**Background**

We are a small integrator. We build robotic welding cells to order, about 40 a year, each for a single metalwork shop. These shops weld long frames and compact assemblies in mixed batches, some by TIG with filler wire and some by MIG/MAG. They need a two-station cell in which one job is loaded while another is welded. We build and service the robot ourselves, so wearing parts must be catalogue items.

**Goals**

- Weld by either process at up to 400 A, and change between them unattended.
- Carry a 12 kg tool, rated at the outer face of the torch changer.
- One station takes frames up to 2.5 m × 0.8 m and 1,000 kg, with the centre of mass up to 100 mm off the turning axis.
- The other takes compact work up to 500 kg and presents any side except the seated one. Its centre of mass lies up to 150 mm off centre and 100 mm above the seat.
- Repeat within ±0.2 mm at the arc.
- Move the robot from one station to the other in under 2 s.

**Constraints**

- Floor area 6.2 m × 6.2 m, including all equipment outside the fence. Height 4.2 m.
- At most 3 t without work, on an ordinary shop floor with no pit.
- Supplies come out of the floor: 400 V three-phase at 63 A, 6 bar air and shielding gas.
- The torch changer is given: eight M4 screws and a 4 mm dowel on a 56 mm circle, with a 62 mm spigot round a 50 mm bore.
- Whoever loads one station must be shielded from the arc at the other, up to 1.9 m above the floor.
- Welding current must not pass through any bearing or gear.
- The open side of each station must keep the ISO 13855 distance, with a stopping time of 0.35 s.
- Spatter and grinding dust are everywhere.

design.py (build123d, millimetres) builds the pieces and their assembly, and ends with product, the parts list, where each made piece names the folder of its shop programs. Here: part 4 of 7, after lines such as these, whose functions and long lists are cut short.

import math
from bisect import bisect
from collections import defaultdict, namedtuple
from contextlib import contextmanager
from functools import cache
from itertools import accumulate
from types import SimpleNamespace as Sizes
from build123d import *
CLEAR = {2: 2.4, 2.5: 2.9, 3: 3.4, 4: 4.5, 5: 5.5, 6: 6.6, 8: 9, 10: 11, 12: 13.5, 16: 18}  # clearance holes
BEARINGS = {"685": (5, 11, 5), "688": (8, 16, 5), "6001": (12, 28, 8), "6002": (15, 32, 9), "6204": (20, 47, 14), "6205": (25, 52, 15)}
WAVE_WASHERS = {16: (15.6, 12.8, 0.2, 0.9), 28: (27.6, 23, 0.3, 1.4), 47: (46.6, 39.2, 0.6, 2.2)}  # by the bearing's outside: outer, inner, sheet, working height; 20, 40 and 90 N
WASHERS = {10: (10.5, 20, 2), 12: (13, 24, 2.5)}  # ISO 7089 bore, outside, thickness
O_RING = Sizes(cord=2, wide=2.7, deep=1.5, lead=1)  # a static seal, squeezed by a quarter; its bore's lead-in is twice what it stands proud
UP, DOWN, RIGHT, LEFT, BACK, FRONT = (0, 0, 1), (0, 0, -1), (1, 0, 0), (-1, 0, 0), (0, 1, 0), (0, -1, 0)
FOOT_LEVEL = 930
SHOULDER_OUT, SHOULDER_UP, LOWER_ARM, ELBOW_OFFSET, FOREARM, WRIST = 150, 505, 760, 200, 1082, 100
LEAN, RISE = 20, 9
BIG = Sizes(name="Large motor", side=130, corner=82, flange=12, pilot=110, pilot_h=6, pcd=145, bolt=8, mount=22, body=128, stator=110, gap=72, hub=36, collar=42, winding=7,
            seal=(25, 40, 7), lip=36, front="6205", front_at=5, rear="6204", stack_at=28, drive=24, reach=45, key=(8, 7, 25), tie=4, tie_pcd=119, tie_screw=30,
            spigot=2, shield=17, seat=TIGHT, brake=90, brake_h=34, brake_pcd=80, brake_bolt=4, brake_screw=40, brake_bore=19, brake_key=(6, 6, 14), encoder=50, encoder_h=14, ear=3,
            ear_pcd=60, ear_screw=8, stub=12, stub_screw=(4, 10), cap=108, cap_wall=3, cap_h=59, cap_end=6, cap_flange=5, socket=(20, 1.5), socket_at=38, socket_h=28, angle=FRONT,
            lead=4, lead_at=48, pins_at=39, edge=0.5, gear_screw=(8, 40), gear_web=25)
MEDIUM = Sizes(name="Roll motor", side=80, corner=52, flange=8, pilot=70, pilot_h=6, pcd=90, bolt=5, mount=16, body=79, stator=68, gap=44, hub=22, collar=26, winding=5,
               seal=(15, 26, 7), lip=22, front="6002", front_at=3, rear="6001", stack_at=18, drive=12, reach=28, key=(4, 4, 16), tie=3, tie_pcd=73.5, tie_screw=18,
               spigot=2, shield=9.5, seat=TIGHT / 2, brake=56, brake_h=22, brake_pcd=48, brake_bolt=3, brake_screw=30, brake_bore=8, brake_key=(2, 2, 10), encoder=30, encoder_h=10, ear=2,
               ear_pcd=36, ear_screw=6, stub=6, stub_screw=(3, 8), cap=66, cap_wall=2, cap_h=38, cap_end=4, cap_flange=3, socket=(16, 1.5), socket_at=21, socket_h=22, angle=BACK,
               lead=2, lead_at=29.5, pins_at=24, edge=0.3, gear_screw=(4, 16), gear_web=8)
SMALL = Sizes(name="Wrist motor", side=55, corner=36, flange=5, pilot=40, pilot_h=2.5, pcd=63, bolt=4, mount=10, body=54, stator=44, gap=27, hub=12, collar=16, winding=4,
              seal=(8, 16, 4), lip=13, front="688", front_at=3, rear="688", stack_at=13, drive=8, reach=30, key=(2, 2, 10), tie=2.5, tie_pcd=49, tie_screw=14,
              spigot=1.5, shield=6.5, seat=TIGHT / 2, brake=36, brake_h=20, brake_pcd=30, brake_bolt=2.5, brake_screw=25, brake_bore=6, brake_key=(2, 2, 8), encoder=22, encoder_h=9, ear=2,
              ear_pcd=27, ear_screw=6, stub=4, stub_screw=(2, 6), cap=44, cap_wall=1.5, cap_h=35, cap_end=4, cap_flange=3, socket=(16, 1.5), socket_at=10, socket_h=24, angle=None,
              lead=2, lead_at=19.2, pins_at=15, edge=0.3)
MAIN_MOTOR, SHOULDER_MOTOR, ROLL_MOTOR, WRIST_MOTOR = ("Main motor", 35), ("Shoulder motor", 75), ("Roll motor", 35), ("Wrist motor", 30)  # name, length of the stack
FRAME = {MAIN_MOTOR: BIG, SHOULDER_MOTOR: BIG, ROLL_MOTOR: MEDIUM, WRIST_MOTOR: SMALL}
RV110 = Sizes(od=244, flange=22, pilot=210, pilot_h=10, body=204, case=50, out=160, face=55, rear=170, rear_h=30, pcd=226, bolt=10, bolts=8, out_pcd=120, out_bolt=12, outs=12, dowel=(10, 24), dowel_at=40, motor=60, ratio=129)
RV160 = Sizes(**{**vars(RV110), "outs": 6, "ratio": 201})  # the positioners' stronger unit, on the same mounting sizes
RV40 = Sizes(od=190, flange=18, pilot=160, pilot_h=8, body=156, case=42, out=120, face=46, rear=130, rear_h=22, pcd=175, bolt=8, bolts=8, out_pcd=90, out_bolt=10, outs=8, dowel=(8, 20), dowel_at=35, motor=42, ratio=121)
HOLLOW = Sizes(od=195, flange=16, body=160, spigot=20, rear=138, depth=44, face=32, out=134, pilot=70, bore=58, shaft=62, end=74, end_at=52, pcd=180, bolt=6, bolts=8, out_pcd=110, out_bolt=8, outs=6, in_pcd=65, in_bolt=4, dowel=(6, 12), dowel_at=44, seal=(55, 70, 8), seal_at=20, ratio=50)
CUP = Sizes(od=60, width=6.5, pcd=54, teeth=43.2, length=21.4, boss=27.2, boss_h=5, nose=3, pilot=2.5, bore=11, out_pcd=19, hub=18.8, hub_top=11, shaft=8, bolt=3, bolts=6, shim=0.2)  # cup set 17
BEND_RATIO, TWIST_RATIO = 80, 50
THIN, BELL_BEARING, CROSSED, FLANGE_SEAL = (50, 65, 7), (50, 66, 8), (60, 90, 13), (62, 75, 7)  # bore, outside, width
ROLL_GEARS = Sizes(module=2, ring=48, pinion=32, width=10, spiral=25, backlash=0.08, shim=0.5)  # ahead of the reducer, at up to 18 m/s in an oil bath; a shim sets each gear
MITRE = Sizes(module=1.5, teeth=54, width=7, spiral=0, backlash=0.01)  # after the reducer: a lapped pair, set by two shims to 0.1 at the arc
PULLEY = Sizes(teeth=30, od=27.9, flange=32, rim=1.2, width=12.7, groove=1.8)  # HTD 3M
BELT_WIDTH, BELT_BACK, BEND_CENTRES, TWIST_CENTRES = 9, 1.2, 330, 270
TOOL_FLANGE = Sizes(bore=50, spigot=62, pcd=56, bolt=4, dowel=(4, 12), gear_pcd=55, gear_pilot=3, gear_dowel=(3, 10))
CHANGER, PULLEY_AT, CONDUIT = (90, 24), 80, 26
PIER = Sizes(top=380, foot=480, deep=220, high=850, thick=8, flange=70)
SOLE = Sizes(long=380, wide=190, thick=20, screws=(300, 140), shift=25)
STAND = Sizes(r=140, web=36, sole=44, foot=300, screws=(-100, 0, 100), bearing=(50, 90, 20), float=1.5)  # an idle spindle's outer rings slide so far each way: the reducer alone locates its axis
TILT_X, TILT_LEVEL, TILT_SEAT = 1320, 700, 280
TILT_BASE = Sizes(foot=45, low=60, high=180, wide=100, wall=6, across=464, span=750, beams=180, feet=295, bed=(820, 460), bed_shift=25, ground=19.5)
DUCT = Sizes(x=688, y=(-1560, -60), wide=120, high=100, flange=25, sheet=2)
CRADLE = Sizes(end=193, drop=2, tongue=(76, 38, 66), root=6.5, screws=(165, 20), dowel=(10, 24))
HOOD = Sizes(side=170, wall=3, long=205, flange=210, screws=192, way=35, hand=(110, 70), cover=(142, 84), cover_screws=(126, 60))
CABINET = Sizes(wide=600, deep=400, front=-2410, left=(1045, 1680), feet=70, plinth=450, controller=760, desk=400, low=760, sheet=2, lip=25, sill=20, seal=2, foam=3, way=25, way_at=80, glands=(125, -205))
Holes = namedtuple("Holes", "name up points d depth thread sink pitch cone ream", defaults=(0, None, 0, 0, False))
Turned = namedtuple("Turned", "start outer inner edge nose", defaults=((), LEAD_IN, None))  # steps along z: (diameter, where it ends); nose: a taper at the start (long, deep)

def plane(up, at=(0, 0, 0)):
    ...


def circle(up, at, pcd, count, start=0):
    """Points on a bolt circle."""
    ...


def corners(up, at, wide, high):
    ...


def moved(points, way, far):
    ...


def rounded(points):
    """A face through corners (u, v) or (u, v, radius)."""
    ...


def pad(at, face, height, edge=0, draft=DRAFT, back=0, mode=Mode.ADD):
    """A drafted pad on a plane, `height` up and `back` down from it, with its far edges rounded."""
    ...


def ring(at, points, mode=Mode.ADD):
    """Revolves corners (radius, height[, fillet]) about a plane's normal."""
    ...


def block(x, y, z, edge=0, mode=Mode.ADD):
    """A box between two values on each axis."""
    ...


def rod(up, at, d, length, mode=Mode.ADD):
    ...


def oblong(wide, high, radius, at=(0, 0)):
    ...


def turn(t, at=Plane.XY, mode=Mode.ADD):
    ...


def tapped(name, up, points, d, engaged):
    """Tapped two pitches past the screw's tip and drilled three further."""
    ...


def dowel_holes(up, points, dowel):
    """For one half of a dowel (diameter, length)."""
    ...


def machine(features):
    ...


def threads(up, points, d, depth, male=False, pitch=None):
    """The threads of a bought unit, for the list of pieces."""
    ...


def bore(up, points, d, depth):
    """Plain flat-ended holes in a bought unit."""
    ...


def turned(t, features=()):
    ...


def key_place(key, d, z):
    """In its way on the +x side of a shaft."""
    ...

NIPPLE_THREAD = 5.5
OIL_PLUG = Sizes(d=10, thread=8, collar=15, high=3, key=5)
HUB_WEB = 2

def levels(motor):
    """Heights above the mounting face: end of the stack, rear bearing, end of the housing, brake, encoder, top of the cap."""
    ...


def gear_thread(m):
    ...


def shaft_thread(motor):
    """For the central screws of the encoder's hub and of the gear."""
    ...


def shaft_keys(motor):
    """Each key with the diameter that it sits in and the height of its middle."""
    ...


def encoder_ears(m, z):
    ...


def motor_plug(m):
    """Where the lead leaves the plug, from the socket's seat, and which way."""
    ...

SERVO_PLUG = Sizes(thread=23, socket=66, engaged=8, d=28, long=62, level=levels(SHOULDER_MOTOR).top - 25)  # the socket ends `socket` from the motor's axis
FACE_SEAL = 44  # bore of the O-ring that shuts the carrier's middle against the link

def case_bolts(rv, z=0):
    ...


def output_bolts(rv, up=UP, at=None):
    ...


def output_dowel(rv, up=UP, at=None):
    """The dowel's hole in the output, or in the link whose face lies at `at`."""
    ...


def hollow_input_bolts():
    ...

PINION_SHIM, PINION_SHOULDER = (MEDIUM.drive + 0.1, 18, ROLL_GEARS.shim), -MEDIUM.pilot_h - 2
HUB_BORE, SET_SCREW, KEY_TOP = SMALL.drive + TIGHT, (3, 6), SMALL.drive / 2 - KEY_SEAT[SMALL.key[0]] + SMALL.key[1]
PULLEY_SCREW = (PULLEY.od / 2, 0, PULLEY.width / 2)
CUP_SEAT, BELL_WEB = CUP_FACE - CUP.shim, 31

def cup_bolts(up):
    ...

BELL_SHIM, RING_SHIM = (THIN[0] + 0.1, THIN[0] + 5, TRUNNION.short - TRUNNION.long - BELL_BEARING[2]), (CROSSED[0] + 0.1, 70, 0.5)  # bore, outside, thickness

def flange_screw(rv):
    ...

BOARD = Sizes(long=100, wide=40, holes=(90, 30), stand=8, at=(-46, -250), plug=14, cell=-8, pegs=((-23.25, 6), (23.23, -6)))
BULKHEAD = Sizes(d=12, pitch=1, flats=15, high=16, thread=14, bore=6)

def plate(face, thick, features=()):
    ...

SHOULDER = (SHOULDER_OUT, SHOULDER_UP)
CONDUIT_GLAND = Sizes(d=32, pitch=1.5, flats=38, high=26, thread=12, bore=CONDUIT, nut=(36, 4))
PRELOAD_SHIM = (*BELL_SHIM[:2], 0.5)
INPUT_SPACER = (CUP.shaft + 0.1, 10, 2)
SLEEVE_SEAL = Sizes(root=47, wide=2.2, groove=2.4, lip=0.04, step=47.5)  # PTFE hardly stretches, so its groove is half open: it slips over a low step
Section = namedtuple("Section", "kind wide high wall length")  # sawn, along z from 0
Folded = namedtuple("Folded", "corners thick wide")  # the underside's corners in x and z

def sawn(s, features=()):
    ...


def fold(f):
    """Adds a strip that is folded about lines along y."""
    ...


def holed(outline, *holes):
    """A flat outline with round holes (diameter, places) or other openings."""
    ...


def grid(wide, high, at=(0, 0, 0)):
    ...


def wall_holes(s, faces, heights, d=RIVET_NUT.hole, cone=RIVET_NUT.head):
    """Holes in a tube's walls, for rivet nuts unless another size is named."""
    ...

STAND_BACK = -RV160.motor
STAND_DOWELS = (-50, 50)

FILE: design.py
PIER_FOLD = Folded([(-PIER.foot / 2 - PIER.flange, 0), (-PIER.foot / 2, 0), (-PIER.top / 2 + PIER.thick, PIER.high - PIER.thick), (-PIER.top / 2 + PIER.flange, PIER.high - PIER.thick)], PIER.thick, PIER.deep)
PIER_HOLES = [Holes("sole holes", UP, [(-SOLE.screws[0] / 2, y * SOLE.screws[1] / 2, PIER.high) for y in (-1, 1)], CLEAR[12], PIER.thick + 1)]


def make_pier_side(drilled=True):
    with BuildPart() as side:
        fold(PIER_FOLD)
        bore(UP, [(20 - PIER.foot / 2 - PIER.flange, y * (PIER.deep / 2 - 35), PIER.thick) for y in (-1, 1)], 18, PIER.thick)
        machine(PIER_HOLES * drilled)
    return side.part


def make_pier_face():
    return plate(rounded([(-PIER.foot / 2 - 3, 10), (PIER.foot / 2 + 3, 10), (PIER.top / 2 - 3, PIER.high - 12), (3 - PIER.top / 2, PIER.high - 12)]), PIER.thick)


SOLE_SCREWS = grid(*SOLE.screws, (0, 0, SOLE.thick))


def make_sole_plate():
    return plate(holed(oblong(SOLE.long, SOLE.wide, 10), (CLEAR[12] + 1.5, SOLE_SCREWS), (CLEAR[16], [(x, -SOLE.shift) for x in STAND.screws])), SOLE.thick)


CROSS_BEAM = Section("box", TILT_BASE.wide, TILT_BASE.high, TILT_BASE.wall, TILT_BASE.across)
LONG_BEAM = CROSS_BEAM._replace(length=TILT_BASE.span - TILT_BASE.wide)
BED_SCREWS = grid(400, 2 * TILT_BASE.beams, (0, 0, TILT_BASE.ground))
FOOT_BAR, BEAM_CAP = TILT_BASE.low - TILT_BASE.foot, 3
FOOT_BAR_THREADS = [tapped("foot threads", UP, [(0, y * TILT_BASE.feet, FOOT_BAR) for y in (-1, 1)], 12, FOOT_BAR)]
LONG_BEAM_HOLES = wall_holes(LONG_BEAM, (BACK,), [LONG_BEAM.length / 2 + p.X for p in BED_SCREWS[:2]], CLEAR[12], 0)
BEAM_COVER = Sizes(long=170, high=80, thick=2, drop=35, screws=(150, 60), vent=25)  # it shuts the hole that vents the closed beam while it is welded and baked
COVER_MIDDLE = (CROSS_BEAM.wide / 2, -BEAM_COVER.drop, CROSS_BEAM.length / 2)
CROSS_BEAM_HOLES = [tapped("cover threads", RIGHT, corners(RIGHT, COVER_MIDDLE, *BEAM_COVER.screws[::-1]), 5, TILT_BASE.wall), Holes("vent", RIGHT, [COVER_MIDDLE], BEAM_COVER.vent, TILT_BASE.wall + 1)]
STAND_LINE = TILT_SEAT - STAND_BACK / 2
SHROUD = Sizes(x=TILT_SEAT - STAND_BACK + 2, foot=58, top=44, high=500, wide=320, flange=30, thick=2)
SHROUD_FOLD = Folded([(0, SHROUD.high), (SHROUD.top, SHROUD.high), (SHROUD.foot, 0), (SHROUD.foot + SHROUD.flange, 0)], SHROUD.thick, SHROUD.wide)
SHROUD_SCREWS = [(SHROUD.foot + SHROUD.flange - 10, y * (SHROUD.wide / 2 - 30), SHROUD.thick) for y in (-1, 1)]
# The bed is ground, and its dowels set both stands on one axis.
BED_THREADS = tapped("shroud threads", UP, [(SHROUD.x + x, y, TILT_BASE.ground) for x, y, _ in SHROUD_SCREWS], 6, 12)
BED_DOWELS = dowel_holes(UP, [(x * STAND_LINE, y, TILT_BASE.ground) for x in (-1, 1) for y in STAND_DOWELS], CRADLE.dowel)


def foot_bar_face():
    return oblong(TILT_BASE.wide - 20, 2 * TILT_BASE.feet + 50, 20)


def make_foot_bar():
    return plate(foot_bar_face(), FOOT_BAR, FOOT_BAR_THREADS)


def make_cross_beam():
    return sawn(CROSS_BEAM, CROSS_BEAM_HOLES)


def make_beam_cover():
    c = BEAM_COVER
    return plate(holed(oblong(c.high, c.long, 6), (CLEAR[5], grid(*c.screws[::-1]))), c.thick)


def make_long_beam():
    return sawn(LONG_BEAM, LONG_BEAM_HOLES)


def make_beam_cap():
    return plate(oblong(TILT_BASE.wide - 4, TILT_BASE.high - 4, 7), BEAM_CAP)


def duct_fold(s):
    return Folded([(x * u, z) for x, side in ((-1, 1), (1, -1)) for u, z in ((s.wide / 2 + s.flange, 0), (s.wide / 2, 0), (s.wide / 2, s.high))[::side]], s.sheet, s.y[1] - s.y[0])


def make_floor_duct(s=DUCT):
    with BuildPart() as duct:
        fold(duct_fold(s))
        bore(UP, grid(s.wide + s.flange + 4, 0.8 * duct_fold(s).wide, (0, 0, s.sheet)), CLEAR[6], s.sheet)
    return duct.part


def bed_face():
    return holed(oblong(*TILT_BASE.bed, 30, (TILT_BASE.bed_shift, 0)), (CLEAR[12] + 1.5, BED_SCREWS), (CLEAR[16], [(x * STAND_LINE, y) for x in (-1, 1) for y in STAND.screws]), oblong(300, 200, 30))


def make_tilt_bed():
    return plate(bed_face(), TILT_BASE.ground, [BED_THREADS, BED_DOWELS])


def make_shroud():
    with BuildPart() as shroud:
        fold(SHROUD_FOLD)
        bore(UP, SHROUD_SCREWS, CLEAR[6], SHROUD.thick)
    return shroud.part


def make_shroud_side():
    return plate(rounded([(0, 4), (SHROUD.foot + 1, 4), (SHROUD.top + 1, SHROUD.high + 1, 3), (0, SHROUD.high + 1)]), SHROUD.thick)


def make_levelling_foot(high):
    """M12, with a hole for a floor anchor; the floor lies `high` under z = 0."""
    with BuildPart() as foot:
        ring(Plane.XY, [(0, -high), (35, -high), (35, 6 - high, 2), (12, 18 - high), (6, 18 - high), (6, 16), (5, 17), (0, 17)])
        with BuildSketch(Plane.XY.offset(18 - high)):
            RegularPolygon(8.5, 6, major_radius=False)
        extrude(amount=7)
        bore(UP, [(0, -25, 18 - high)], CLEAR[8], 18)
    return foot.part


# ================================================================ cabinets: x = 0 is the middle, y = 0 the front, z = 0 the underside
DECK = Sizes(thick=5, clinch=5.4)
DECK_CORNERS = grid(CABINET.wide - 70, CABINET.deep - 70, (0, CABINET.deep / 2, 0))  # for the feet, or the screws into the controller
CHASSIS_THREADS = [tapped("chassis threads", UP, grid(420, 60, (0, 150, DECK.thick)), 5, DECK.thick)]
GLAND = Sizes(d=40, pitch=1.5, hole=40.3, flats=53, high=46, thread=14, bore=26, nut=(50, 9.5))
SHELLS = {"Plinth": CABINET.plinth, "Desk": CABINET.desk, "Cabinet": CABINET.low}

DOOR_HINGES = {"Desk": (-140, 140), "Cabinet": (-330, 0, 330)}  # from the door's middle; the plinth's cover is screwed on
PIN_HINGE = Sizes(d=10, long=50, pin=6, lift=18, off=6, opens=217)  # its axis lies `off` beside and behind the shell's corner
QUARTER_TURN = Sizes(at=(-250, 0), long=16, cam=36, wide=18, thick=3, square=8)
ISOLATOR_AT = (200, 650)  # the main switch's handle, on the back wall
# The low cabinet's leads come in through a membrane plate, each in a way of its own size: place across, place up, diameter
ENTRY = Sizes(at=-40, wide=220, high=96, ways={"controller": (-130, 28, 18), "signal": (-104, 28, 8), "desk": (-84, 28, 10), "desk stop": (-66, 28, 6), "fence": (-48, 28, 5),
                                               "MIG": (16, 24, 20), "TIG": (48, 24, 20), "air": (32, -28, 10), "pedestal": (-2, -28, 5),
                                               **{f"tray {k}": (14 * k - 138, 0, 6) for k in range(8)}, **{f"low {k}": (13 * k - 138, -28, 6) for k in range(10)}})
CHASSIS = Sizes(half=230, toe=105, back=330, high=660, terminals=235)


def shell_fold(high):
    """Sides and back, lying with its height along y and its depth along -z."""
    w, d = CABINET.wide / 2, CABINET.deep
    return Folded([(CABINET.lip - w, 0), (-w, 0), (-w, -d), (w, -d), (w, 0), (w - CABINET.lip, 0)], CABINET.sheet, high - 2 * DECK.thick)


def door_screws(high):
    return grid(CABINET.wide - CABINET.lip - 4, high - 90)


def shell_holes(high):
    return [Holes("holes for clinch nuts", UP, door_screws(high), DECK.clinch, CABINET.sheet + 1)]


def make_cabinet_shell(high, drilled=True):
    level, back = DECK.thick + CABINET.way_at - high / 2, -CABINET.deep
    with BuildPart() as shell:
        fold(shell_fold(high))
        if high == CABINET.desk:
            bore(DOWN, [(0, level, back)], CABINET.way, CABINET.sheet)
        if high == CABINET.low:
            pad(Plane.XY.offset(back), oblong(ENTRY.wide, ENTRY.high, 10, (ENTRY.at, level)), CABINET.sheet, draft=0, mode=Mode.SUBTRACT)
            bore(DOWN, [(x, level, back) for x in CABINET.glands], GLAND.hole, CABINET.sheet)
            bore(DOWN, [(ISOLATOR_AT[0], ISOLATOR_AT[1] - high / 2, back)], DESK.thread + 0.5, CABINET.sheet)
        machine(shell_holes(high) * (drilled and high == CABINET.plinth))
    return shell.part


def make_cabinet_sill():
    """Joins the shell's two lips, under the door's seal."""
    return plate(Face.make_rect(CABINET.wide - 2 * CABINET.lip, CABINET.sill), CABINET.sheet)


def make_entry_plate():
    """Snaps into the back wall, which lies below z = 0; its y points down."""
    e, wall = ENTRY, CABINET.sheet
    with BuildPart() as entry:
        for z, grow, high in ((-wall - 2, 2, 2), (-wall, 0, wall), (0, 12, 8)):
            pad(Plane.XY.offset(z), oblong(e.wide + grow, e.high + grow, 10 + grow / 2, (e.at, 0)), high, draft=0)
        for x, z, d in e.ways.values():
            bore(UP, [(x, -z, 8)], d, 12)
    return entry.part


def deck_face(holes=True):
    return holed(oblong(CABINET.wide + 4, CABINET.deep + 4, 6, (0, CABINET.deep / 2)), *[(CLEAR[12], DECK_CORNERS)] * holes)


def make_cabinet_deck(threads=()):
    return plate(deck_face(), DECK.thick, threads)


def make_cabinet_lid():
    return plate(deck_face(False), DECK.thick)


EARTH = Sizes(d=6, long=12, flange=(7.5, 1), tag=1, reach=26.5)


def make_earth_stud():
    """ISO 13918 PT."""
    return turned(Turned(0, [EARTH.flange, (EARTH.d, EARTH.long)], (), 0.3))


def make_earth_tag():
    """A crimped ring terminal; its lead leaves along +x."""
    with BuildPart() as tag:
        rod(UP, (0, 0, 0), 12, EARTH.tag)
        block((0, 12), (-2.8, 2.8), (0, EARTH.tag))
        rod(RIGHT, (10, 0, 2.8), 6.7, EARTH.reach - 10)
        bore(UP, [(0, 0, EARTH.tag)], 6.4, EARTH.tag)
    return tag.part


DESK = Sizes(screen=(-10, 0, 280, 190), stop=(200, 110), buttons=((200, 30), (200, -30), (200, -90)), thread=22, behind=40)
SCREEN_SCREWS = grid(DESK.screen[2] + 14, DESK.screen[3] + 14, (*DESK.screen[:2], 0))


def make_grommet(hole, wall):
    """Snaps into the wall below z = 0."""
    return turned(Turned(-wall - 2, [(hole + 2, -wall), (hole, 0), (hole + 10, 3)], [(hole - 6, 3)]))


def make_cabinet_door(high):
    flat = (DESK.thread + 0.5) / 2
    fixing = (CLEAR[4], door_screws(high)) if high == CABINET.plinth else (2 * flat, [QUARTER_TURN.at])
    extra = [oblong(DESK.screen[2], DESK.screen[3], 4, DESK.screen[:2]), (2 * flat, [DESK.stop, *DESK.buttons]), (CLEAR[4], SCREEN_SCREWS)] * (high == CABINET.desk)
    return plate(holed(oblong(CABINET.wide - 4, high - 2 * DECK.thick - 4, 4), fixing, *extra), CABINET.sheet)


def make_door_seal(high):
    """Foam strip at its free thickness; the locked door squeezes it by a third"""
    wide, high = CABINET.wide - 16, high - 2 * DECK.thick - 10
    return plate(holed(oblong(wide, high, 14), oblong(wide - 20, high - 20, 4)), CABINET.foam)


def make_pin_hinge(upper):
    """One half of a weld-on hinge about z, with the web that it is welded by; the lower one carries the pin."""
    h, way = PIN_HINGE, 1 if upper else -1
    face, web = -h.off - CABINET.seal - CABINET.sheet, sorted((0, way * (h.long / 2 - 5)))
    with BuildPart() as half:
        ring(Plane.XY, [(0, 0), (h.d / 2, 0), (h.d / 2, way * h.long / 2, 0.36 * h.d), (0, way * h.long / 2)])
        if upper:
            block((-h.off - 2, 0), (face, -h.off - 0.5), web)
            block((-4, 0), (face, 0), web)
            rod(UP, (0, 0, 0), h.pin + 0.2, h.lift + 1, Mode.SUBTRACT)
        else:
            block((-h.off, 0), (-2, 3), web)
            turn(Turned(-1, [(h.pin, h.lift)], (), 0.9))
    return half.part


def make_lock_housing():
    """A quarter-turn lock; z = 0 is the door's face. A collar at its back stops the cam at both ends of its turn."""
    q, r = QUARTER_TURN, QUARTER_TURN.wide / 2
    with BuildPart() as housing:
        turn(Turned(-q.long - q.thick, [(DESK.thread, 0), (28, 4)], [(q.wide + 0.2, -q.long), (14.1, 4)]))
        for x, y in ((0, r), (r, 0)):
            block((-20, x), (-20, y), (-q.long - q.thick, -q.long), mode=Mode.SUBTRACT)
    return housing.part


def make_lock_insert():
    q = QUARTER_TURN
    with BuildPart() as insert:
        turn(Turned(-q.long - 0.2, [(14, 3.5)]))
        block((-q.square / 2, q.square / 2), (-q.square / 2, q.square / 2), (-q.long - q.thick, -q.long))
        block((-1, 1), (-5, 5), (0, 4), mode=Mode.SUBTRACT)
        bore(DOWN, [(0, 0, -q.long - q.thick)], 5, 12)
    return insert.part


def make_lock_cam():
    """Cranked, so that its tip bears behind the shell's lip."""
    q = QUARTER_TURN
    r, root, tip = q.wide / 2, -q.long - 0.2, -2 * CABINET.sheet - CABINET.seal
    with BuildPart() as cam:
        rod(DOWN, (0, 0, root), q.wide, q.thick)
        block((-20, 0), (-r, r), (root - q.thick, root))
        block((-20, q.thick - 20), (-r, r), (root - q.thick, tip))
        block((-q.cam, q.thick - 20), (-r, r), (tip - q.thick, tip))
        chamfer(cam.edges().filter_by(Axis.X).group_by(Axis.Z)[-1], 1.5)
        block((-q.square / 2, q.square / 2), (-q.square / 2, q.square / 2), (root - q.thick, root), mode=Mode.SUBTRACT)
    return cam.part


def make_isolator_plate():
    """Its shaft reaches the main switch on the chassis."""
    with BuildPart() as handle:
        pad(Plane.XY, oblong(66, 66, 6), 8, 2, 0)
        turn(Turned(-14, [(DESK.thread, 1)]))
        block((-3, 3), (-3, 3), (CHASSIS.back - CABINET.deep, 0))
    return handle.part


def make_isolator_knob():
    with BuildPart() as knob:
        rod(UP, (0, 0, 0), 54, 8)
        block((-7, 7), (-32, 32), (4, 30), 3)
        bore(RIGHT, [(7, y, 18) for y in (-20, 20)], 8, 14)  # for padlocks
    return knob.part


def make_touch_panel():
    x, y, wide, high = DESK.screen
    with BuildPart() as panel:
        pad(Plane.XY, oblong(wide + 30, high + 30, 8, (x, y)), 8, 2, 0)
        pad(Plane.XY, oblong(wide - 1, high - 1, 4, (x, y)), 0, draft=0, back=45)
        bore(DOWN, SCREEN_SCREWS, 4, 7)
    return panel.part


def make_touch_glass():
    x, y, wide, high = DESK.screen
    return plate(oblong(wide - 40, high - 30, 3, (x, y)), 1)


def make_push_button(d):
    """For a 22.5 panel hole."""
    with BuildPart() as button:
        turn(Turned(-DESK.behind, [(DESK.thread - 3, -14), (DESK.thread, 0), (d, 4), (min(d, 26), 12)], (), 1))
    return button.part


def make_switchgear():
    """Main switch, breakers, contactors, the 24 V supply, the safety controller and the valves on one chassis. The leads come through its window to terminals that face the door"""
    c = CHASSIS
    with BuildPart() as chassis:
        block((-c.half, c.half), (c.toe, c.back), (DECK.thick, 2 * DECK.thick))
        block((-c.half, c.half), (c.back - 4, c.back), (DECK.thick, c.high))
        block((10 - c.half, c.half - 80), (c.back - 4, c.back), (35, 140), mode=Mode.SUBTRACT)
        block((10 - c.half, c.half - 10), (c.terminals - 40, c.terminals), (DECK.thick, 130), 3)
        for z, deep in ((190, 70), (320, 120), (460, 110), (580, 80)):
            block((20 - c.half, c.half - 20), (c.back - 3 - deep, c.back - 3), (z, z + 75), 3)
        bore(DOWN, CHASSIS_THREADS[0].points, CLEAR[5], DECK.thick)
    return chassis.part


def make_controller():
    """The arm's controller, with nine servo channels and M12 threads in its four corners."""
    w, d, h = CABINET.wide / 2, CABINET.deep, CABINET.controller
    with BuildPart() as box:
        block((-w, w), (0, d), (0, h), 3)
        for y in range(80, d - 60, 30):
            block((w - 3, w), (y, y + 12), (h - 260, h - 80), mode=Mode.SUBTRACT)
        for side in (-1, 1):  # the heads of its side sheets' screws
            for p in corners(RIGHT, (side * w, d / 2, h / 2), d - 60, h - 60) + corners(RIGHT, (side * w, d / 2, h / 2), d - 60, h / 3 - 20):
                rod((side, 0, 0), p, 10, 3)
        bore(DOWN, DECK_CORNERS, 12, 18)
        bore(UP, moved(DECK_CORNERS, UP, h), 12, 18)
    return box.part


def make_controller_door():
    w, h = CABINET.wide / 2, CABINET.controller
    with BuildPart() as door:
        block((2 - w, w - 2), (-20, 0), (4, h - 4), 4)
        block((-w, w), (-20, -17), (215, 221), mode=Mode.SUBTRACT)
        for z in (350, 700):  # its two slotted locks
            rod(FRONT, (w - 25, -20, z), 24, 4)
            block((w - 26, w - 24), (-24, -22), (z - 8, z + 8), mode=Mode.SUBTRACT)
    return door.part


CONTROLLER_PLATES = [((-285, -175), (310, 690)), ((-285, -175), (60, 200)), ((40, 155), (50, 190)), ((30, 230), (400, 720))]


def make_door_plate(k):
    """Main switch, hour meter, and the pendant's socket and hook."""
    x, z = CONTROLLER_PLATES[k]
    with BuildPart() as fitting:
        block(x, (-26, -20), z, 2)
        if k == 0:
            rod(FRONT, (sum(x) / 2, -25, z[1] - 90), 70, 30)
            block((sum(x) / 2 - 9, sum(x) / 2 + 9), (-72, -50), (z[1] - 135, z[1] - 50), 4)
    return fitting.part


def make_pendant():
    with BuildPart() as pendant:
        pad(plane(FRONT, (140, -26, 500)), rounded([(-62, -190, 30), (62, -190, 30), (85, -20, 30), (85, 160, 25), (-85, 160, 25), (-85, -20, 30)]), 50, 8, 0)
        with BuildSketch(plane(FRONT, (140, -76, 390))):
            with GridLocations(20, 22, 5, 5):
                Rectangle(14, 15)
        extrude(amount=2)
        for x, z in PENDANT.buttons:  # start and hold
            rod(FRONT, (x, PENDANT.face, z), 16, 4)
    return pendant.part


PENDANT = Sizes(face=-76, stop=(190, 628), key=(92, 628), buttons=((128, 628), (152, 628)))
PENDANT_LEAD = Sizes(d=8, turns=7, pitch=9, horn=(-CABINET.wide / 2, CABINET.deep / 2, 660), saddle=100, wide=260, low=-140)  # 15 m, coiled on the controller's left side


def make_mode_key():
    """Teach, play or remote; the key comes out in teach."""
    with BuildPart() as switch:
        turn(Turned(0, [(24, 6)], (), 1))
        block((-1.5, 1.5), (-10, 10), (5, 26), 1)
    return switch.part


def make_enabling_switch():
    """A three-position bar under the fingers that hold the pendant's left edge"""
    with BuildPart() as switch:
        block((47, 55), (-58, -36), (500, 600), 3)
    return switch.part


def make_lead_horn():
    p = PENDANT_LEAD
    long = (p.turns + 2) * p.pitch
    return turned(Turned(0, [(p.saddle, long), (p.saddle + 40, long + 3)], [(0, 3), (p.saddle - 6, long + 3)], 1))


def make_pendant_screen():
    with BuildPart() as screen:
        block((80, 200), (-77, -76), (475, 600))
    return screen.part


# ================================================================ welding sets: x = 0 is the middle, y = 0 the front, z = 0 the floor
TIG = Sizes(half=150, deep=580, deck=150, cooler=400, seam=625, top=1060, feeder=(1175, 1560), mast=300, rung=820, mast_screws=((190, 460), (190, 690), (130, 810)), frame=35)
MIG = Sizes(half=150, deep=680, deck=150, cooler=400, top=880)


def louvres(half, heights):
    for z in heights:
        block((30 - half, half - 30), (-20, 4), (z, z + 14), mode=Mode.SUBTRACT)


def make_tig_trolley():
    t = TIG
    with BuildPart() as trolley:
        block((-t.half - 15, t.half + 15), (-20, t.deep + t.mast), (t.deck - 40, t.deck), 8)
        block((-t.half - 150, t.half + 150), (20, 130), (t.deck - 12, t.deck - 2), 3)
        block((-t.half, t.half), (t.deep, t.deep + t.mast - 70), (t.deck - 10, t.feeder[0]), 10)
        block((-60, 60), (120, t.deep + 20), (t.feeder[0] - 40, t.feeder[0]), 6)
        for x in (-1, 1):
            rod(RIGHT, (x * (t.half + 130) - 20, 75, 65), 130, 40)
            block(sorted((x * (t.half + 105), x * (t.half + 148))), (55, 95), (60, t.deck - 8))
            rod(RIGHT, (x * (t.half + 30) - 22, t.deep + t.mast - 90, 100), 200, 44)
            add(Solid.sweep(Face(Wire.make_circle(16, plane(UP, (x * (t.half - 20), t.deep + t.mast - 20, t.deck - 10)))),
                            Wire(plane(RIGHT, (x * (t.half - 20), 0, 0)) * handle_path(t))))
            rod(BACK, (x * (t.half - 20), t.deep + t.mast - 80, t.rung), 26, 60)
            rod((x, 0, 0), (x * (t.half + 150), 75, 65), 44, 3)  # the castor's hub
            block(sorted((x * (t.half - 4), x * t.half)), (t.deep + 125, t.deep + 190), (t.feeder[0] - 70, t.feeder[0] - 45), mode=Mode.SUBTRACT)  # a slot for the gas bottle's strap
            for y, z in t.mast_screws:
                rod((x, 0, 0), (x * t.half, t.deep + y, z), 16, 5)
    return trolley.part


def handle_path(t):
    y, z = t.deep + t.mast - 20, t.feeder[0] - 30
    return Wire([Edge.make_line((y, t.deck - 10), (y, z - 45)), Edge.make_tangent_arc((y, z - 45), (0, 1), (y - 45, z)), Edge.make_line((y - 45, z), (y - 70, z))])


def make_tig_source():
    """The TIG power source on its cooler."""
    t = TIG
    with BuildPart() as source:
        block((-t.half, t.half), (0, t.deep), (t.deck, t.cooler), 14)
        block((-t.half, t.half), (0, t.deep), (t.cooler - 20, t.top), 18)
        for y in (0, t.deep - 50):
            block((-t.half, t.half), (y, y + 50), (t.top - 40, t.top + 35), 16)
        for side in (-1, 1):  # the seams of its side sheets, a current socket and a screw's head
            skin = sorted((side * (t.half - 2), side * (t.half + 1)))
            block(skin, (50, t.deep - 50), (t.seam - 2, t.seam + 2), mode=Mode.SUBTRACT)
            for y in (50, t.deep - 50):
                block(skin, (y - 2, y + 2), (t.deck, t.top - 40), mode=Mode.SUBTRACT)
            turn(Turned(-1, [(40, 10)], [(0, 0), (14, 10)], 1), plane(FRONT, (side * 95, 0, t.top - 260)))
            rod((side, 0, 0), (side * t.half, t.deep / 2, t.cooler + 20), 10, 3)
        rod(FRONT, (-85, 1, t.cooler - 45), 50, 20)  # the cooler's filler cap
        louvres(t.half, [*range(t.deck + 60, t.cooler - 60, 34), *range(t.cooler + 110, t.cooler + 180, 30)])
    return source.part


def make_front_panel(wide, high, knobs):
    """A control panel on z = 0, with its display and dials."""
    with BuildPart() as panel:
        pad(Plane.XY, oblong(wide, high, 10), 5, 2, 0)
        pad(Plane.XY.offset(4), oblong(0.6 * wide, 0.3 * high, 4, (0, 0.2 * high)), 2, draft=0, mode=Mode.SUBTRACT)
        for k in range(knobs):
            rod(UP, (wide * (k + 0.5) / knobs - wide / 2, -high / 4, 4), 32, 18)
    return panel.part


def make_cold_wire_feeder():
    t = TIG
    with BuildPart() as feeder:
        block((-112, 112), (10, t.deep + 10), (t.feeder[0], t.feeder[1] - 6), 14)
        for y in (0, t.deep + 20 - t.frame):  # its end frames stand proud of the sheets
            block((-115, 115), (y, y + t.frame), t.feeder, 14)
    return feeder.part


def make_mig_console():
    m = MIG
    with BuildPart() as console:
        block((-m.half - 10, m.half + 10), (0, m.deep), (m.deck - 30, m.deck), 5)
        for x in (-1, 1):
            block(sorted((x * (m.half - 70), x * (m.half + 10))), (0, m.deep), (0, 12))
            for y in (0, m.deep / 2 - 45, m.deep - 90):
                block(sorted((x * (m.half - 70), x * (m.half + 10))), (y, y + 90), (0, m.deck - 20))
                rod((x, 0, 0), (x * (m.half + 10), y + 45, m.deck / 2), 12, 4)
        bore(UP, grid(2 * m.half - 60, m.deep / 2, (0, m.deep / 2, 12)), CLEAR[10], 12)  # for floor anchors
    return console.part


def make_mig_source():
    """The MIG power source on its cooler, with a sloping control face."""
    m = MIG
    with BuildPart() as source:
        pad(Plane.YZ, rounded([(0, m.deck, 20), (m.deep, m.deck, 20), (m.deep, m.top, 30), (45, m.top, 30), (-35, m.top - 170, 25), (0, m.top - 230, 25)]), m.half - 3, 14, 0, m.half - 3)
        block((-110, 110), (-45, 10), (m.cooler - 90, m.cooler - 50), 10)
        rod(FRONT, (-40, 5, m.cooler - 5), 70, 45)
        louvres(m.half, range(m.cooler + 70, m.top - 270, 34))
    return source.part


def make_mig_side():
    m = MIG
    with BuildPart() as side:
        block((0, 3), (40, m.deep - 40), (m.deck + 30, m.top - 110))
        block((1, 3), (40, m.deep - 40), (m.cooler - 12, m.cooler + 12), mode=Mode.SUBTRACT)
        rows = range(m.deck + 65, m.cooler - 30, 36)  # the cooler's vents, staggered
        bore(RIGHT, [(3, y, z) for k, z in enumerate(rows) for y in range(180 + k % 2 * 22, m.deep - 120, 44)], 30, 2)
    return side.part


SPOOL = Plane(origin=(0, 110, 1100), x_dir=(1, 1, 0), z_dir=(1, -1, 0))


def make_feeder_tray():
    m = MIG
    with BuildPart() as tray:
        block((-110, 110), (70, m.deep - 30), (m.top, m.top + 50), 10)
        add(SPOOL * Solid.make_box(60, 200, 14, Plane((-30, -180, -66))))
        add(SPOOL * Solid.make_cylinder(25, 120, Plane((0, 0, -60))))
    return tray.part


def make_wire_spool():
    """A 300 wire basket on its adapter; square wire"""
    with BuildPart() as spool:
        ring(SPOOL, [(25, -46), (130, -46), (130, 46), (85, 46), (80, 30), (25, 30)])
        for z in (-50, 45):
            turn(Turned(z, [(300, z + 5)], [(290, z + 5)], 0), SPOOL)
            add([SPOOL * Rot(0, 0, a) * Solid.make_box(60, 5, 5, Plane((88, -2.5, z))) for a in range(0, 360, 45)])
    return spool.part


def make_wire_feeder():
    m = MIG
    with BuildPart() as feeder:
        pad(Plane.YZ, rounded([(370, m.top + 50, 15), (m.deep - 40, m.top + 50, 15), (m.deep - 40, m.top + 260, 30), (440, m.top + 260, 30), (370, m.top + 190, 20)]), 115, 12, 0, 115)
        pad(plane(FRONT, (0, 376, m.top + 122)), oblong(180, 100, 14), 6, draft=0, mode=Mode.SUBTRACT)  # its sunk face with the wire inlet, and the window over the rolls
        turn(Turned(0, [(30, 12)], [(8, 12)], 1), plane(FRONT, (0, 376, m.top + 122)))
        pad(plane(UP, (0, 530, m.top + 257)), oblong(170, 130, 14), 3, draft=0, mode=Mode.SUBTRACT)
    return feeder.part


# ================================================================ assembly
PLACES, BODIES, JOINS, PIECES = defaultdict(list), defaultdict(list), [], {}
CELL = Location()
WAIST = Pos(0, 0, FOOT_LEVEL)
ARM = WAIST * Pos(0, *SHOULDER) * Rot(LEAN, 0, 0)
ELBOW = ARM * Pos(0, 0, LOWER_ARM) * Rot(RISE - LEAN, 0, 0)
HAND = ELBOW * Pos(0, FOREARM, ELBOW_OFFSET)
BLUE, YELLOW, BLACK, GREY, DARK, RED = (f"#{c} paint" for c in ("1e1cc4", "a3a32a", "141414", "96969c", "303032", "b41c14"))
STEEL, ALUMINIUM, CAST = "mild steel S235", "aluminium 6061-T6", "aluminium A356"
SCREWS = {"Cap": "ISO4762 ", "Button": "ISO7380 ", "Set": "ISO4026 ", "Tapping": "TAPPING "}


def made(name, material, finish, folder=None):
    PIECES[name] = {"folder": folder or name.lower().replace(" ", "_"), "material": material, "finish": finish}


def bought(name, what, material=None, finish=None, grams=None, **more):
    PIECES[name] = {"bought": what, **{k: v for k, v in dict(material=material, finish=finish, grams=grams, **more).items() if v}}


def on(up, at=(0, 0, 0), turn=0):
    """A place whose z points `up`."""
    return Location(plane(up, at)) * Rot(0, 0, turn)


def point(frame, p=(0, 0, 0)):
    return [round(v, 3) for v in (frame * Pos(p)).position]


def heading(frame, way=UP):
    return [round(v, 6) for v in (frame * Pos(way)).position - frame.position]


class Bench:
    """A list of assembly steps. Places and ways are given in its frame, and copies go to its body unless another is named."""

    def __init__(self, frame=CELL, body="cell", steps=None):
        self.frame, self.body, self.steps = frame, body, [] if steps is None else steps

    def at(self, place=CELL, body=None):
        return Bench(self.frame * place, body or self.body, self.steps)

    def aside(self, place=CELL, body=None):
        return Bench(self.frame * place, body or self.body)

    def copy(self, piece, place=CELL, body=None, **joins):
        PLACES[piece].append(self.frame * place)
        name = f"{piece}-{len(PLACES[piece])}"
        BODIES[body or self.body].append(name)
        JOINS.extend([name, other, kind] for kind, others in joins.items() for other in ([others] if isinstance(others, str) else others))
        return name

    def step(self, names, way=UP, travel=60, path=None):
        how = {"path": [heading(self.frame, p) for p in path]} if path else {"from": heading(self.frame, way), "travel": travel}
        self.steps.append({"put": names, **(how if self.steps else {})})
        return names

    def put(self, piece, place=CELL, way=UP, travel=60, body=None, path=None, **joins):
        return self.step([self.copy(piece, place, body, **joins)], way, travel, path)[0]

    def fit(self, group, way=UP, travel=60, path=None):
        name = group.steps[0]["put"][0].lstrip("@") + " group"
        self.steps.append({"group": name, "steps": group.steps})
        self.step(["@" + name], way, travel, path)

    def screws(self, points, up, d, length, grip=0, body=None, kind="Cap", aside=None, sunk=0, **joins):
        """Screws whose heads bear `grip` above the points, `sunk` under the surface; in a narrow place they come from `aside`."""
        size, out = f"{'M' * (kind != 'Tapping')}{d}x{length}", length + sunk + 2
        bought(piece := f"{kind} screw {size}", SCREWS[kind] + size)
        return self.step([self.copy(piece, on(up, p), body, **joins) for p in moved(points, up, grip)], up, out, aside and [Vector(up) * out, aside])

    def set_screw(self, mouth):
        """Through a hub's +x side onto its key."""
        d, length = SET_SCREW
        self.screws([(KEY_TOP + length, *mouth[1:])], RIGHT, d, length, kind="Set", sunk=mouth[0] - KEY_TOP - length)

    def dowels(self, points, up, dowel, host, body=None, piece=None):
        """Each is pressed half way into its host; they are of steel unless a piece is named."""
        if not piece:
            bought(piece := "Dowel {}x{}".format(*dowel), "ISO2338 {}x{}".format(*dowel))
        self.step([self.copy(piece, on(up, p), body, press=host) for p in moved(points, up, -dowel[1] / 2)], up, dowel[1])

    def output_screws(self, rv, up, at, length, web):
        """Through a light-alloy link into a reducer, with a hardened washer under each head."""
        points = moved(output_bolts(rv, up, at), up, web)
        bought(piece := f"Washer M{rv.out_bolt}", f"ISO7089 M{rv.out_bolt}")
        self.step([self.copy(piece, on(up, p)) for p in points], up, length)
        self.screws(points, up, rv.out_bolt, length, WASHERS[rv.out_bolt][2])

    def o_ring(self, bore_d, z, way, body=None):
        bought(piece := f"O-ring {bore_d:g}", f"ORING {bore_d:g}x{O_RING.cord}")
        self.put(piece, Pos(0, 0, z), way, 10, body)

    def spigot_ring(self, d, high):
        self.o_ring(d - 2 * O_RING.deep, -high / 2, DOWN)

    def ports(self, *ways):
        for piece, (up, p) in zip(("Grease nipple", "Vent plug"), ((w.up, p) for w in ways for p in w.points)):
            self.put(piece, on(up, p), up, 60)

    def earth(self, name, place, metal, aside=None):
        """A welded stud with its ring terminal and nut."""
        at, path = self.at(place), [(0, 0, EARTH.long + 2), aside or (0, 0, 10)]
        at.put("Earth stud", path=path, weld=metal)
        at.put("Earth tag", Pos(0, 0, EARTH.flange[1]), path=path)
        at.put("Nut M6", Pos(0, 0, EARTH.flange[1] + EARTH.tag), path=path)
        EARTHS[name] = at.frame * Pos(EARTH.reach, 0, EARTH.flange[1] + 2.8)

    def bearing(self, size, place, way, inner, outer, travel=60, outer_join="press", inner_join="press"):
        """Both rings; inner and outer are (body, the copy that the ring is fixed to)."""
        rings = (("inner", inner_join, *inner), ("outer", outer_join, *outer))
        return self.step([self.copy(f"{size} {ring} ring", place, body, **({join: seat} if seat else {})) for ring, join, body, seat in rings], way, travel)

    def key(self, key, d, z, shaft, body=None):
        piece = "Key {}x{}x{}".format(*key)
        bought(piece, "parallel key DIN6885 A {} x {} x {}, steel C45".format(*key), "steel C45", "steel")
        return self.put(piece, key_place(key, d, z), RIGHT, key[1] + 2, body, press=shaft)


JOINTS, COUPLES, DRIVES, CABLES, STOPS, MOUNTED, EARTHS = [], [], [], [], [], [], {}
CYCLOIDALS = {"Large cycloidal": RV110, "Small cycloidal": RV40, "Positioner cycloidal": RV160}


def hinge(name, on_body, moves, frame, axis=UP, limits=None, **more):
    JOINTS.append({"name": name, "type": "hinge", "on": on_body, "moves": moves, "at": point(frame), "axis": heading(frame, axis), **({"range": limits} if limits else {}), **more})


def cable(d, *through, finish="black rubber"):
    """Each point is (body, frame, place, direction)."""
    CABLES.append({"d": d, "finish": finish, "through": [[body, point(frame, p), heading(frame, way)] for body, frame, p, way in through]})


# ---------------------------------------------------------------- bought units of the drives
for size in BEARINGS:
    for ring_name in ("inner", "outer"):
        bought(f"Bearing {size} {ring_name} ring", f"BEARING {size}")
for size, what, grams in (("Thin bearing", "sealed slim ball bearing with flange F6810-2RS, 50 x 65 x 7", (22, 35)), ("Crossed roller", "crossed roller bearing 60 x 90 x 13, split outer ring, 24.3 kN", (127, 173)),
                          ("Bell bearing", "slim crossed roller bearing 50 x 66 x 8, one-piece rings, preloaded, 4.9 kN", (36, 48)),
                          ("Spindle bearing", "deep groove ball bearing 6210-2RS, 50 x 90 x 20", (170, 290))):
    for ring_name, g in zip(("inner", "outer"), grams):
        bought(f"{size} {ring_name} ring", what, "bearing steel 100Cr6", "steel", g)
for motor, rating, grams in ((MAIN_MOTOR, "110 x 35, 400 V, 5.4 N m, 4.5 A, 5000 rpm at most", (1650, 750)), (SHOULDER_MOTOR, "110 x 75, 400 V, 11.5 N m, 9 A, 5000 rpm at most", (3200, 1600)),
                             (ROLL_MOTOR, "68 x 35, 400 V, 2 N m, 2.2 A, 6000 rpm at most", (630, 280)), (WRIST_MOTOR, "44 x 30, 400 V, 0.64 N m, 1.1 A, 6000 rpm at most", (230, 90))):
    made(f"{motor[0]} housing", ALUMINIUM, BLACK)
    made(f"{motor[0]} shaft", "steel C45", "steel")
    bought(f"{motor[0]} stator", f"frameless servo motor {rating}", "laminated steel and copper", "copper", grams[0])
    bought(f"{motor[0]} rotor", f"frameless servo motor {rating}", "steel with neodymium magnets", "nickel", grams[1])
for m, torque, grams in ((BIG, "16 N m, 24 V, 20 W", (1200, 160, 50, 12, 130)), (MEDIUM, "2.4 N m, 24 V, 9 W", (320, 35, 14, 3, 70)), (SMALL, "0.9 N m, 24 V, 6 W", (110, 14, 8, 2, 45))):
    made(f"{m.name} shield", ALUMINIUM, BLACK)
    made(f"{m.name} cap", ALUMINIUM, BLACK)
    brake, encoder = f"spring-applied holding brake {torque}, {m.brake} x {m.brake_h}, with flange", f"absolute multi-turn encoder kit {m.encoder}, 20 bit, 5 V, battery-backed"
    bought(f"{m.name} brake", brake, STEEL, "zinc steel", grams[0], threads=threads(UP, encoder_ears(m, m.brake_h), m.ear, m.ear_screw))
    bought(f"{m.name} brake disc", brake, "steel with friction linings", "black linings", grams[1])
    bought(f"{m.name} encoder", encoder, "PBT-GF30", "green plastic", grams[2])
    bought(f"{m.name} encoder disc", encoder, "aluminium", "aluminium", grams[3])
    bought(f"{m.name} socket", f"hybrid motor socket and plug, size {23 if m is BIG else 17}, entry M{m.socket[0]} x {m.socket[1]}, 630 V, {30 if m is BIG else 14} A", "zinc", "dark grey plastic", grams[4],
           threads=threads(UP, [(0, 0, 0)], m.socket[0], m.cap_end, True, m.socket[1]))
    bought(f"{m.name} spring", "wave washer {:g} x {:g} x {:g} for bearing preload".format(*WAVE_WASHERS[BEARINGS[m.rear][1]]), "spring steel", "steel", flexible=True)
    bought(f"{m.name} sleeve", f"silicone sleeving, bore {m.lead}", "silicone", "black rubber")
    bought(f"{m.name} seal", "rotary shaft seal {} x {} x {}, type A, nbr".format(*m.seal), "rubber NBR", "black rubber")
for (name, rv), torque, grams in zip(CYCLOIDALS.items(), (1078, 412, 1600), ((6600, 10300, 330), (3700, 5200, 290), (7400, 11600, 330))):
    what = f"two-stage cycloidal reducer, {rv.ratio} to 1, {torque} N m, with its angular-contact main bearings and lip seal"
    bought(f"{name} case", what, "ductile iron", BLUE, grams[0])
    bought(f"{name} carrier", what, "alloy steel", "steel", grams[1], threads=threads(UP, output_bolts(rv), rv.out_bolt, 2 * rv.out_bolt))
    bought(f"{name} input gear", what, "alloy steel", "steel", grams[2])
what = f"sealed strain wave reducer with hollow shaft and crossed roller output bearing, {HOLLOW.ratio} to 1, 176 N m, bore {HOLLOW.bore}"
bought("Roll unit housing", what, "alloy steel", BLUE, 6000)
bought("Roll unit output", what, "bearing steel", "steel", 2000, threads=threads(UP, output_bolts(HOLLOW), HOLLOW.out_bolt, 2 * HOLLOW.out_bolt))
bought("Roll unit input shaft", what, "alloy steel", "steel", 1100, threads=threads(DOWN, hollow_input_bolts(), HOLLOW.in_bolt, 7.5))
for name, ratio, torque in (("Bend", BEND_RATIO, 22), ("Twist", TWIST_RATIO, 16)):
    what = f"strain wave reducer, cup type size 17 with keyed hub, {ratio} to 1, {torque} N m"
    for part_name, material, grams in (("circular spline", "cast iron", 65), ("flexspline", "alloy steel", 32), ("wave generator", "bearing steel", 53)):
        bought(f"{name} {part_name}", what, material, "steel", grams)
for name, teeth, kind in (("Roll ring gear", ROLL_GEARS.ring, "ring type"), ("Roll pinion", ROLL_GEARS.pinion, f"keyed bore {MEDIUM.drive}")):
    bought(name, f"hardened and ground spiral bevel gear, module {ROLL_GEARS.module}, {teeth} teeth, {kind}", "case-hardening steel 16MnCr5", "steel")
what = f"hardened mitre gear of a lapped pair, module {MITRE.module}, {MITRE.teeth} teeth"
bought("Twist pinion", f"{what}, bell type", "case-hardening steel 16MnCr5", "steel", threads=threads(UP, cup_bolts(UP), CUP.bolt, CUP_SEAT - BELL_WEB))
bought("Twist ring gear", f"{what}, ring type", "case-hardening steel 16MnCr5", "steel")
for name, size in (("Bell shim", BELL_SHIM), ("Ring gear shim", RING_SHIM), ("Roll pinion shim", PINION_SHIM), ("Roll gear shim", (HOLLOW.bore, HOLLOW.end, ROLL_GEARS.shim))):
    bought(name, "shim ring {:.0f} x {:g}, {:g} thick or as the mesh asks, in steps of 0.01".format(*size), "steel", "steel")
bought("Preload shim", "shim ring {:.0f} x {:g}, {:g} thick or as the gauged gap asks, in steps of 0.01".format(*PRELOAD_SHIM), "steel", "steel")
bought("Input spacer", "ground spacer ring {:.0f} x {:g} x {:g}".format(*INPUT_SPACER), "steel", "steel")
bought("Sleeve seal", f"spring-energised PTFE rotary lip seal, outside sealing, {TOOL_FLANGE.bore} x {SLEEVE_SEAL.root} x {SLEEVE_SEAL.wide}", "PTFE", "black plastic", 1, flexible=True)
bought("Roll seal", "rotary shaft seal {} x {} x {}, type A, nbr".format(*HOLLOW.seal), "rubber NBR", "black rubber")
bought("Guard gasket", "silicone liquid gasket", "silicone", "grey rubber", flexible=True)
bought("Pulley", f"timing pulley HTD 3M, {PULLEY.teeth} teeth, 9 mm belt, keyed bore 8, no hub, for a set screw", "aluminium", "aluminium", threads=threads(RIGHT, [PULLEY_SCREW], SET_SCREW[0], PULLEY_SCREW[0] - KEY_TOP))
bought("Friction shim", "diamond-coated friction shim for a size 17 flexspline", "steel", "nickel")
for name, centres in (("Bend", BEND_CENTRES), ("Twist", TWIST_CENTRES)):
    bought(f"{name} belt", f"timing belt round-tooth 3 mm, 9 wide, endless, {2 * centres + 3 * PULLEY.teeth} long", "rubber", "black rubber", flexible=True)
what = "AC servomotor 400 V, 1.5 kW, 9.6 N m, 130 frame, with brake and absolute encoder"
bought("Positioner motor", what, "aluminium", BLACK, 8000, threads=threads(FRONT, [(0, -SERVO_PLUG.socket, SERVO_PLUG.level)], SERVO_PLUG.thread, SERVO_PLUG.engaged + 2, True, 1))
bought("Positioner motor shaft", what, "steel C45", "steel", 2400, threads=threads(DOWN, gear_thread(BIG).points, BIG.gear_screw[0], gear_thread(BIG).thread))
bought("Positioner plug", "hybrid motor plug M23 x 1, straight, 630 V, 30 A", "zinc", "nickel", 110, threads=threads(DOWN, [(0, 0, -SERVO_PLUG.engaged)], SERVO_PLUG.thread, SERVO_PLUG.engaged, pitch=1))
bought("Flange seal", "rotary shaft seal {} x {} x {}, type A, nbr".format(*FLANGE_SEAL), "rubber NBR", "black rubber")
bought("Grease nipple", "cone-head lubricating nipple M6 x 1", "steel", "zinc steel", threads=threads(UP, [(0, 0, 0)], 6, NIPPLE_THREAD, True))
bought("Vent plug", "hexagon socket screw plug M6 x 1 with collar", "steel", "zinc steel", threads=threads(UP, [(0, 0, 0)], 6, NIPPLE_THREAD, True))
bought("Oil plug", "magnetic hexagon socket screw plug M10 with sealing collar", "steel", "zinc steel", threads=threads(UP, [(0, 0, 0)], OIL_PLUG.d, OIL_PLUG.thread, True))
bought("Earth stud", "weld stud M6 x 12, ISO 13918 PT, steel 4.8, copper plated", STEEL, "copper", threads=threads(UP, [(0, 0, EARTH.long)], EARTH.d, EARTH.long - 2, True))
bought("Earth tag", "insulated cable lug, 6.4 eye, for 6 mm2", "copper, tinned", "tin", 2)
for d in (6, 12):
    bought(f"Nut M{d}", f"ISO4032 M{d}")
for hole in (HOOD.way, CABINET.way):
    bought(f"Grommet {hole}", f"open rubber grommet for a {hole} hole", "rubber EPDM", "black rubber")

def build_motor(bench, motor, place, joint):
    """A servomotor, built aside; its rotor is a body on a hinge of its own."""
    m, z, rotor = FRAME[motor], levels(motor), f"{joint} rotor"
    case = bench.aside(place)
    housing = case.put(f"{motor[0]} housing")
    stator = case.put(f"{motor[0]} stator", travel=z.end, glue=housing)
    case.put(f"{m.name} seal", Pos(0, 0, -m.pilot_h), DOWN, 10, press=housing)
    core = case.aside(body=rotor)
    shaft = core.put(f"{motor[0]} shaft")
    magnets = core.put(f"{motor[0]} rotor", travel=z.top, glue=shaft)
    # The front bearing is bonded in and locates the shaft; the rear one floats, and the wave washer takes the play out of both.
    core.bearing(f"Bearing {m.front}", Pos(0, 0, m.front_at), DOWN, (rotor, shaft), (case.body, housing), m.reach + 25, "glue")
    core.bearing(f"Bearing {m.rear}", Pos(0, 0, z.rear), UP, (rotor, shaft), (case.body, None), z.top - z.rear)
    case.fit(core, UP, z.end + m.reach)
    case.put(f"{m.name} spring", Pos(0, 0, z.rear + BEARINGS[m.rear][2]), travel=z.top - z.rear)
    shield = case.put(f"{m.name} shield", Pos(0, 0, z.end), travel=z.top - z.rear)
    case.put(f"{m.name} sleeve", Pos(0, -m.lead_at, z.end), travel=m.shield + 5, press=shield)
    for key, d, at in shaft_keys(motor)[m is MEDIUM:]:  # the roll pinion's key follows its shim
        case.key(key, d, at, shaft, rotor)
    case.step([case.copy(f"{m.name} brake", Pos(0, 0, z.brake)), case.copy(f"{m.name} brake disc", Pos(0, 0, z.brake), rotor, press=shaft)], UP, m.cap_h)
    case.screws(circle(UP, (0, 0, z.encoder), m.brake_pcd, 3, 90), UP, m.brake_bolt, m.brake_screw)
    case.step([case.copy(f"{m.name} encoder", Pos(0, 0, z.encoder)), case.copy(f"{m.name} encoder disc", Pos(0, 0, z.encoder), rotor)], UP, 20)
    case.screws(shaft_thread(motor)[0].points, UP, *m.stub_screw, HUB_WEB, rotor, glue=shaft)  # it runs both ways, so its thread is locked with compound; the brake's hub is keyed
    case.screws(encoder_ears(m, z.encoder + 2), UP, m.ear, m.ear_screw)
    case.put(f"{m.name} cap", Pos(0, 0, z.brake), travel=m.cap_h)
    case.screws(circle(UP, (0, 0, z.brake + m.cap_flange), m.tie_pcd, 4), UP, m.tie, m.tie_screw)
    case.put(f"{m.name} socket", Pos(0, -m.socket_at, z.top), travel=10)
    hinge(rotor, case.body, rotor, case.frame)
    inside, pin, (end, way) = z.top - m.cap_end, m.lead, motor_plug(m)
    lead = lambda d, finish, *points: cable(d, *((case.body, case.frame, p, way) for p, way in points), finish=f"{finish} rubber")
    lead(m.lead, "orange", ((0, -m.lead_at, z.stack + m.winding), UP), ((0, -m.lead_at, z.encoder), UP), ((0, -m.pins_at - pin, inside), UP))
    for x, finish in ((1.3 * pin, "red"), (-1.3 * pin, "black")):
        lead(m.lead / 2, finish, ((x, -m.pins_at, z.encoder), UP), ((x, -m.pins_at, inside), UP))
    for x, finish in ((0.55 * pin, "green"), (0, "white"), (-0.55 * pin, "yellow")):  # the encoder's three pairs: supply, data and battery
        lead(m.lead / 2, finish, ((x, -m.encoder / 2, z.encoder + 0.4 * m.encoder_h), FRONT), ((x, -m.pins_at + pin / 4, inside), UP))
    return Sizes(bench=case, shaft=shaft, by=[stator, magnets], plug=(case.body, case.frame, tuple(end + Vector(0, -m.socket_at, z.top)), tuple(-Vector(way))))


def build_cycloidal(bench, name, place, joint, output_body, angle=0, dowel=None):
    """A reducer screwed to its seat, its carrier turned by `angle`. O-rings shut its grease room at the spigot and the output face."""
    rv, seat, unit = CYCLOIDALS[name], bench.at(place), bench.aside(place)
    carrier = unit.step([unit.copy(f"{name} case"), unit.copy(f"{name} carrier", Rot(0, 0, angle), output_body)])[1]
    unit.spigot_ring(rv.pilot, rv.pilot_h)
    unit.at(Rot(0, 0, angle), output_body).dowels(output_dowel(rv).points, UP, rv.dowel, carrier, piece=dowel)
    unit.o_ring(FACE_SEAL, rv.face - O_RING.deep + O_RING.cord / 2, UP, output_body)
    seat.fit(unit, UP, rv.rear_h + 10)
    seat.screws(case_bolts(rv), UP, rv.bolt, flange_screw(rv), rv.flange)
    return Sizes(name=name, carrier=carrier, joint=joint)


def fit_gear(motor, m, piece, rotor, place=CELL):
    """It slides on the keyed shaft; its central screw is locked with compound."""
    gear = motor.bench.put(piece, place, DOWN, m.reach, rotor)
    motor.bench.screws(gear_thread(m).points, DOWN, *m.gear_screw, m.gear_web, rotor, sunk=m.gear_web, glue=motor.shaft)
    return gear


def mount_motor(bench, motor, reducer):
    """The input gear goes in with the motor."""
    face, rotor = Bench(motor.bench.frame, motor.bench.body, bench.steps), f"{reducer.joint} rotor"
    motor.bench.spigot_ring(BIG.pilot, BIG.pilot_h)
    gear = fit_gear(motor, BIG, f"{reducer.name} input gear", rotor)
    face.fit(motor.bench, UP, 105)
    for p in circle(UP, (0, 0, BIG.flange), BIG.pcd, 4, 45):
        face.screws([p], UP, BIG.bolt, BIG.mount)
    COUPLES.append({"follows": rotor, "drive": reducer.joint, "ratio": CYCLOIDALS[reducer.name].ratio, "between": [gear, reducer.carrier], "unit": True})


def drive(joint, by, rated, peak, speed, **more):
    DRIVES.append({"joint": joint, "by": by, "rated": rated, "peak": peak, "speed": speed, "brake": True, **more})


# ---------------------------------------------------------------- the arm
for name, material in (("Base", "cast iron"), ("Turret", "cast iron"), ("Lower arm", CAST), ("Elbow casing", CAST), ("Forearm tube", CAST), ("Fork", CAST), ("Left belt cover", CAST),
                       ("Right belt cover", CAST), ("Wrist body", CAST), ("Rear cap", ALUMINIUM), ("Bearing retainer", ALUMINIUM), ("Connector panel", STEEL),
                       ("Battery box", "PA12"), ("Motor hood", "PA12"), ("Duct cover", "PA12")):
    made(name, material, BLUE)
for name in ("Short trunnion", "Long trunnion", "Input shaft"):
    made(name, "steel C45", "steel")
made("Tool flange", "steel C45", "blackened steel")
made("Input cap", ALUMINIUM, "aluminium")
made("Motor plate", STEEL, "zinc steel")
made("Liner", ALUMINIUM, "aluminium")
made("Seal sleeve", ALUMINIUM, "aluminium")
made("Gear guard", "PA12", "dark grey plastic")
made("Battery board", "FR4", "green")
bought("Base connector", "modular rectangular connector size 16 B with hood: power modules 830 V, 40 A, and screened signal modules", "aluminium", BLUE, 550)
bought("Air bulkhead", "bulkhead push-in union for 6 tube, M12 x 1", "brass", "nickel", 20, threads=threads(UP, [(0, 0, 0)], BULKHEAD.d, BULKHEAD.thread, True, BULKHEAD.pitch))
bought("Conduit gland", f"conduit gland with strain relief, entry M32 x 1.5, for a {CONDUIT} conduit", "PA6", "black plastic", 30,
       threads=threads(UP, [(0, 0, 0)], CONDUIT_GLAND.d, CONDUIT_GLAND.thread, True, CONDUIT_GLAND.pitch))
bought("Conduit nut", "lock nut M32 x 1.5 for a gland", "brass", "nickel", 12, threads=threads(DOWN, [(0, 0, 0)], CONDUIT_GLAND.d, CONDUIT_GLAND.nut[1], pitch=CONDUIT_GLAND.pitch))
bought("Board post", "hexagon standoff M3 x 8, male and female", "brass", "brass", threads=threads(UP, [(0, 0, 0)], 3, 5, True) + threads(UP, [(0, 0, BOARD.stand)], 3, 6))
bought("Conduit clamp", f"pipe clamp DIN 3015, {CONDUIT} bore", "PP", "#1e1cc4 plastic")
for name, what in (("Arm", "a 16 cable and a 6 tube"), ("Turret", "a 14 cable")):
    bought(f"{name} harness gland", f"split flange gland with strain relief for {what}" + f", with a grip for a {CONDUIT} conduit" * (name == "Arm"), "PA6", "black plastic", 45)
    bought(f"{name} loop clamp", f"screw-down cable clamp for {what}", "PA6", "black plastic", 20)
bought("Lead coupling", "keyed hybrid in-line plug and socket, size 17, 630 V, 14 A, with screw-down clip", "zinc", "nickel", 60)
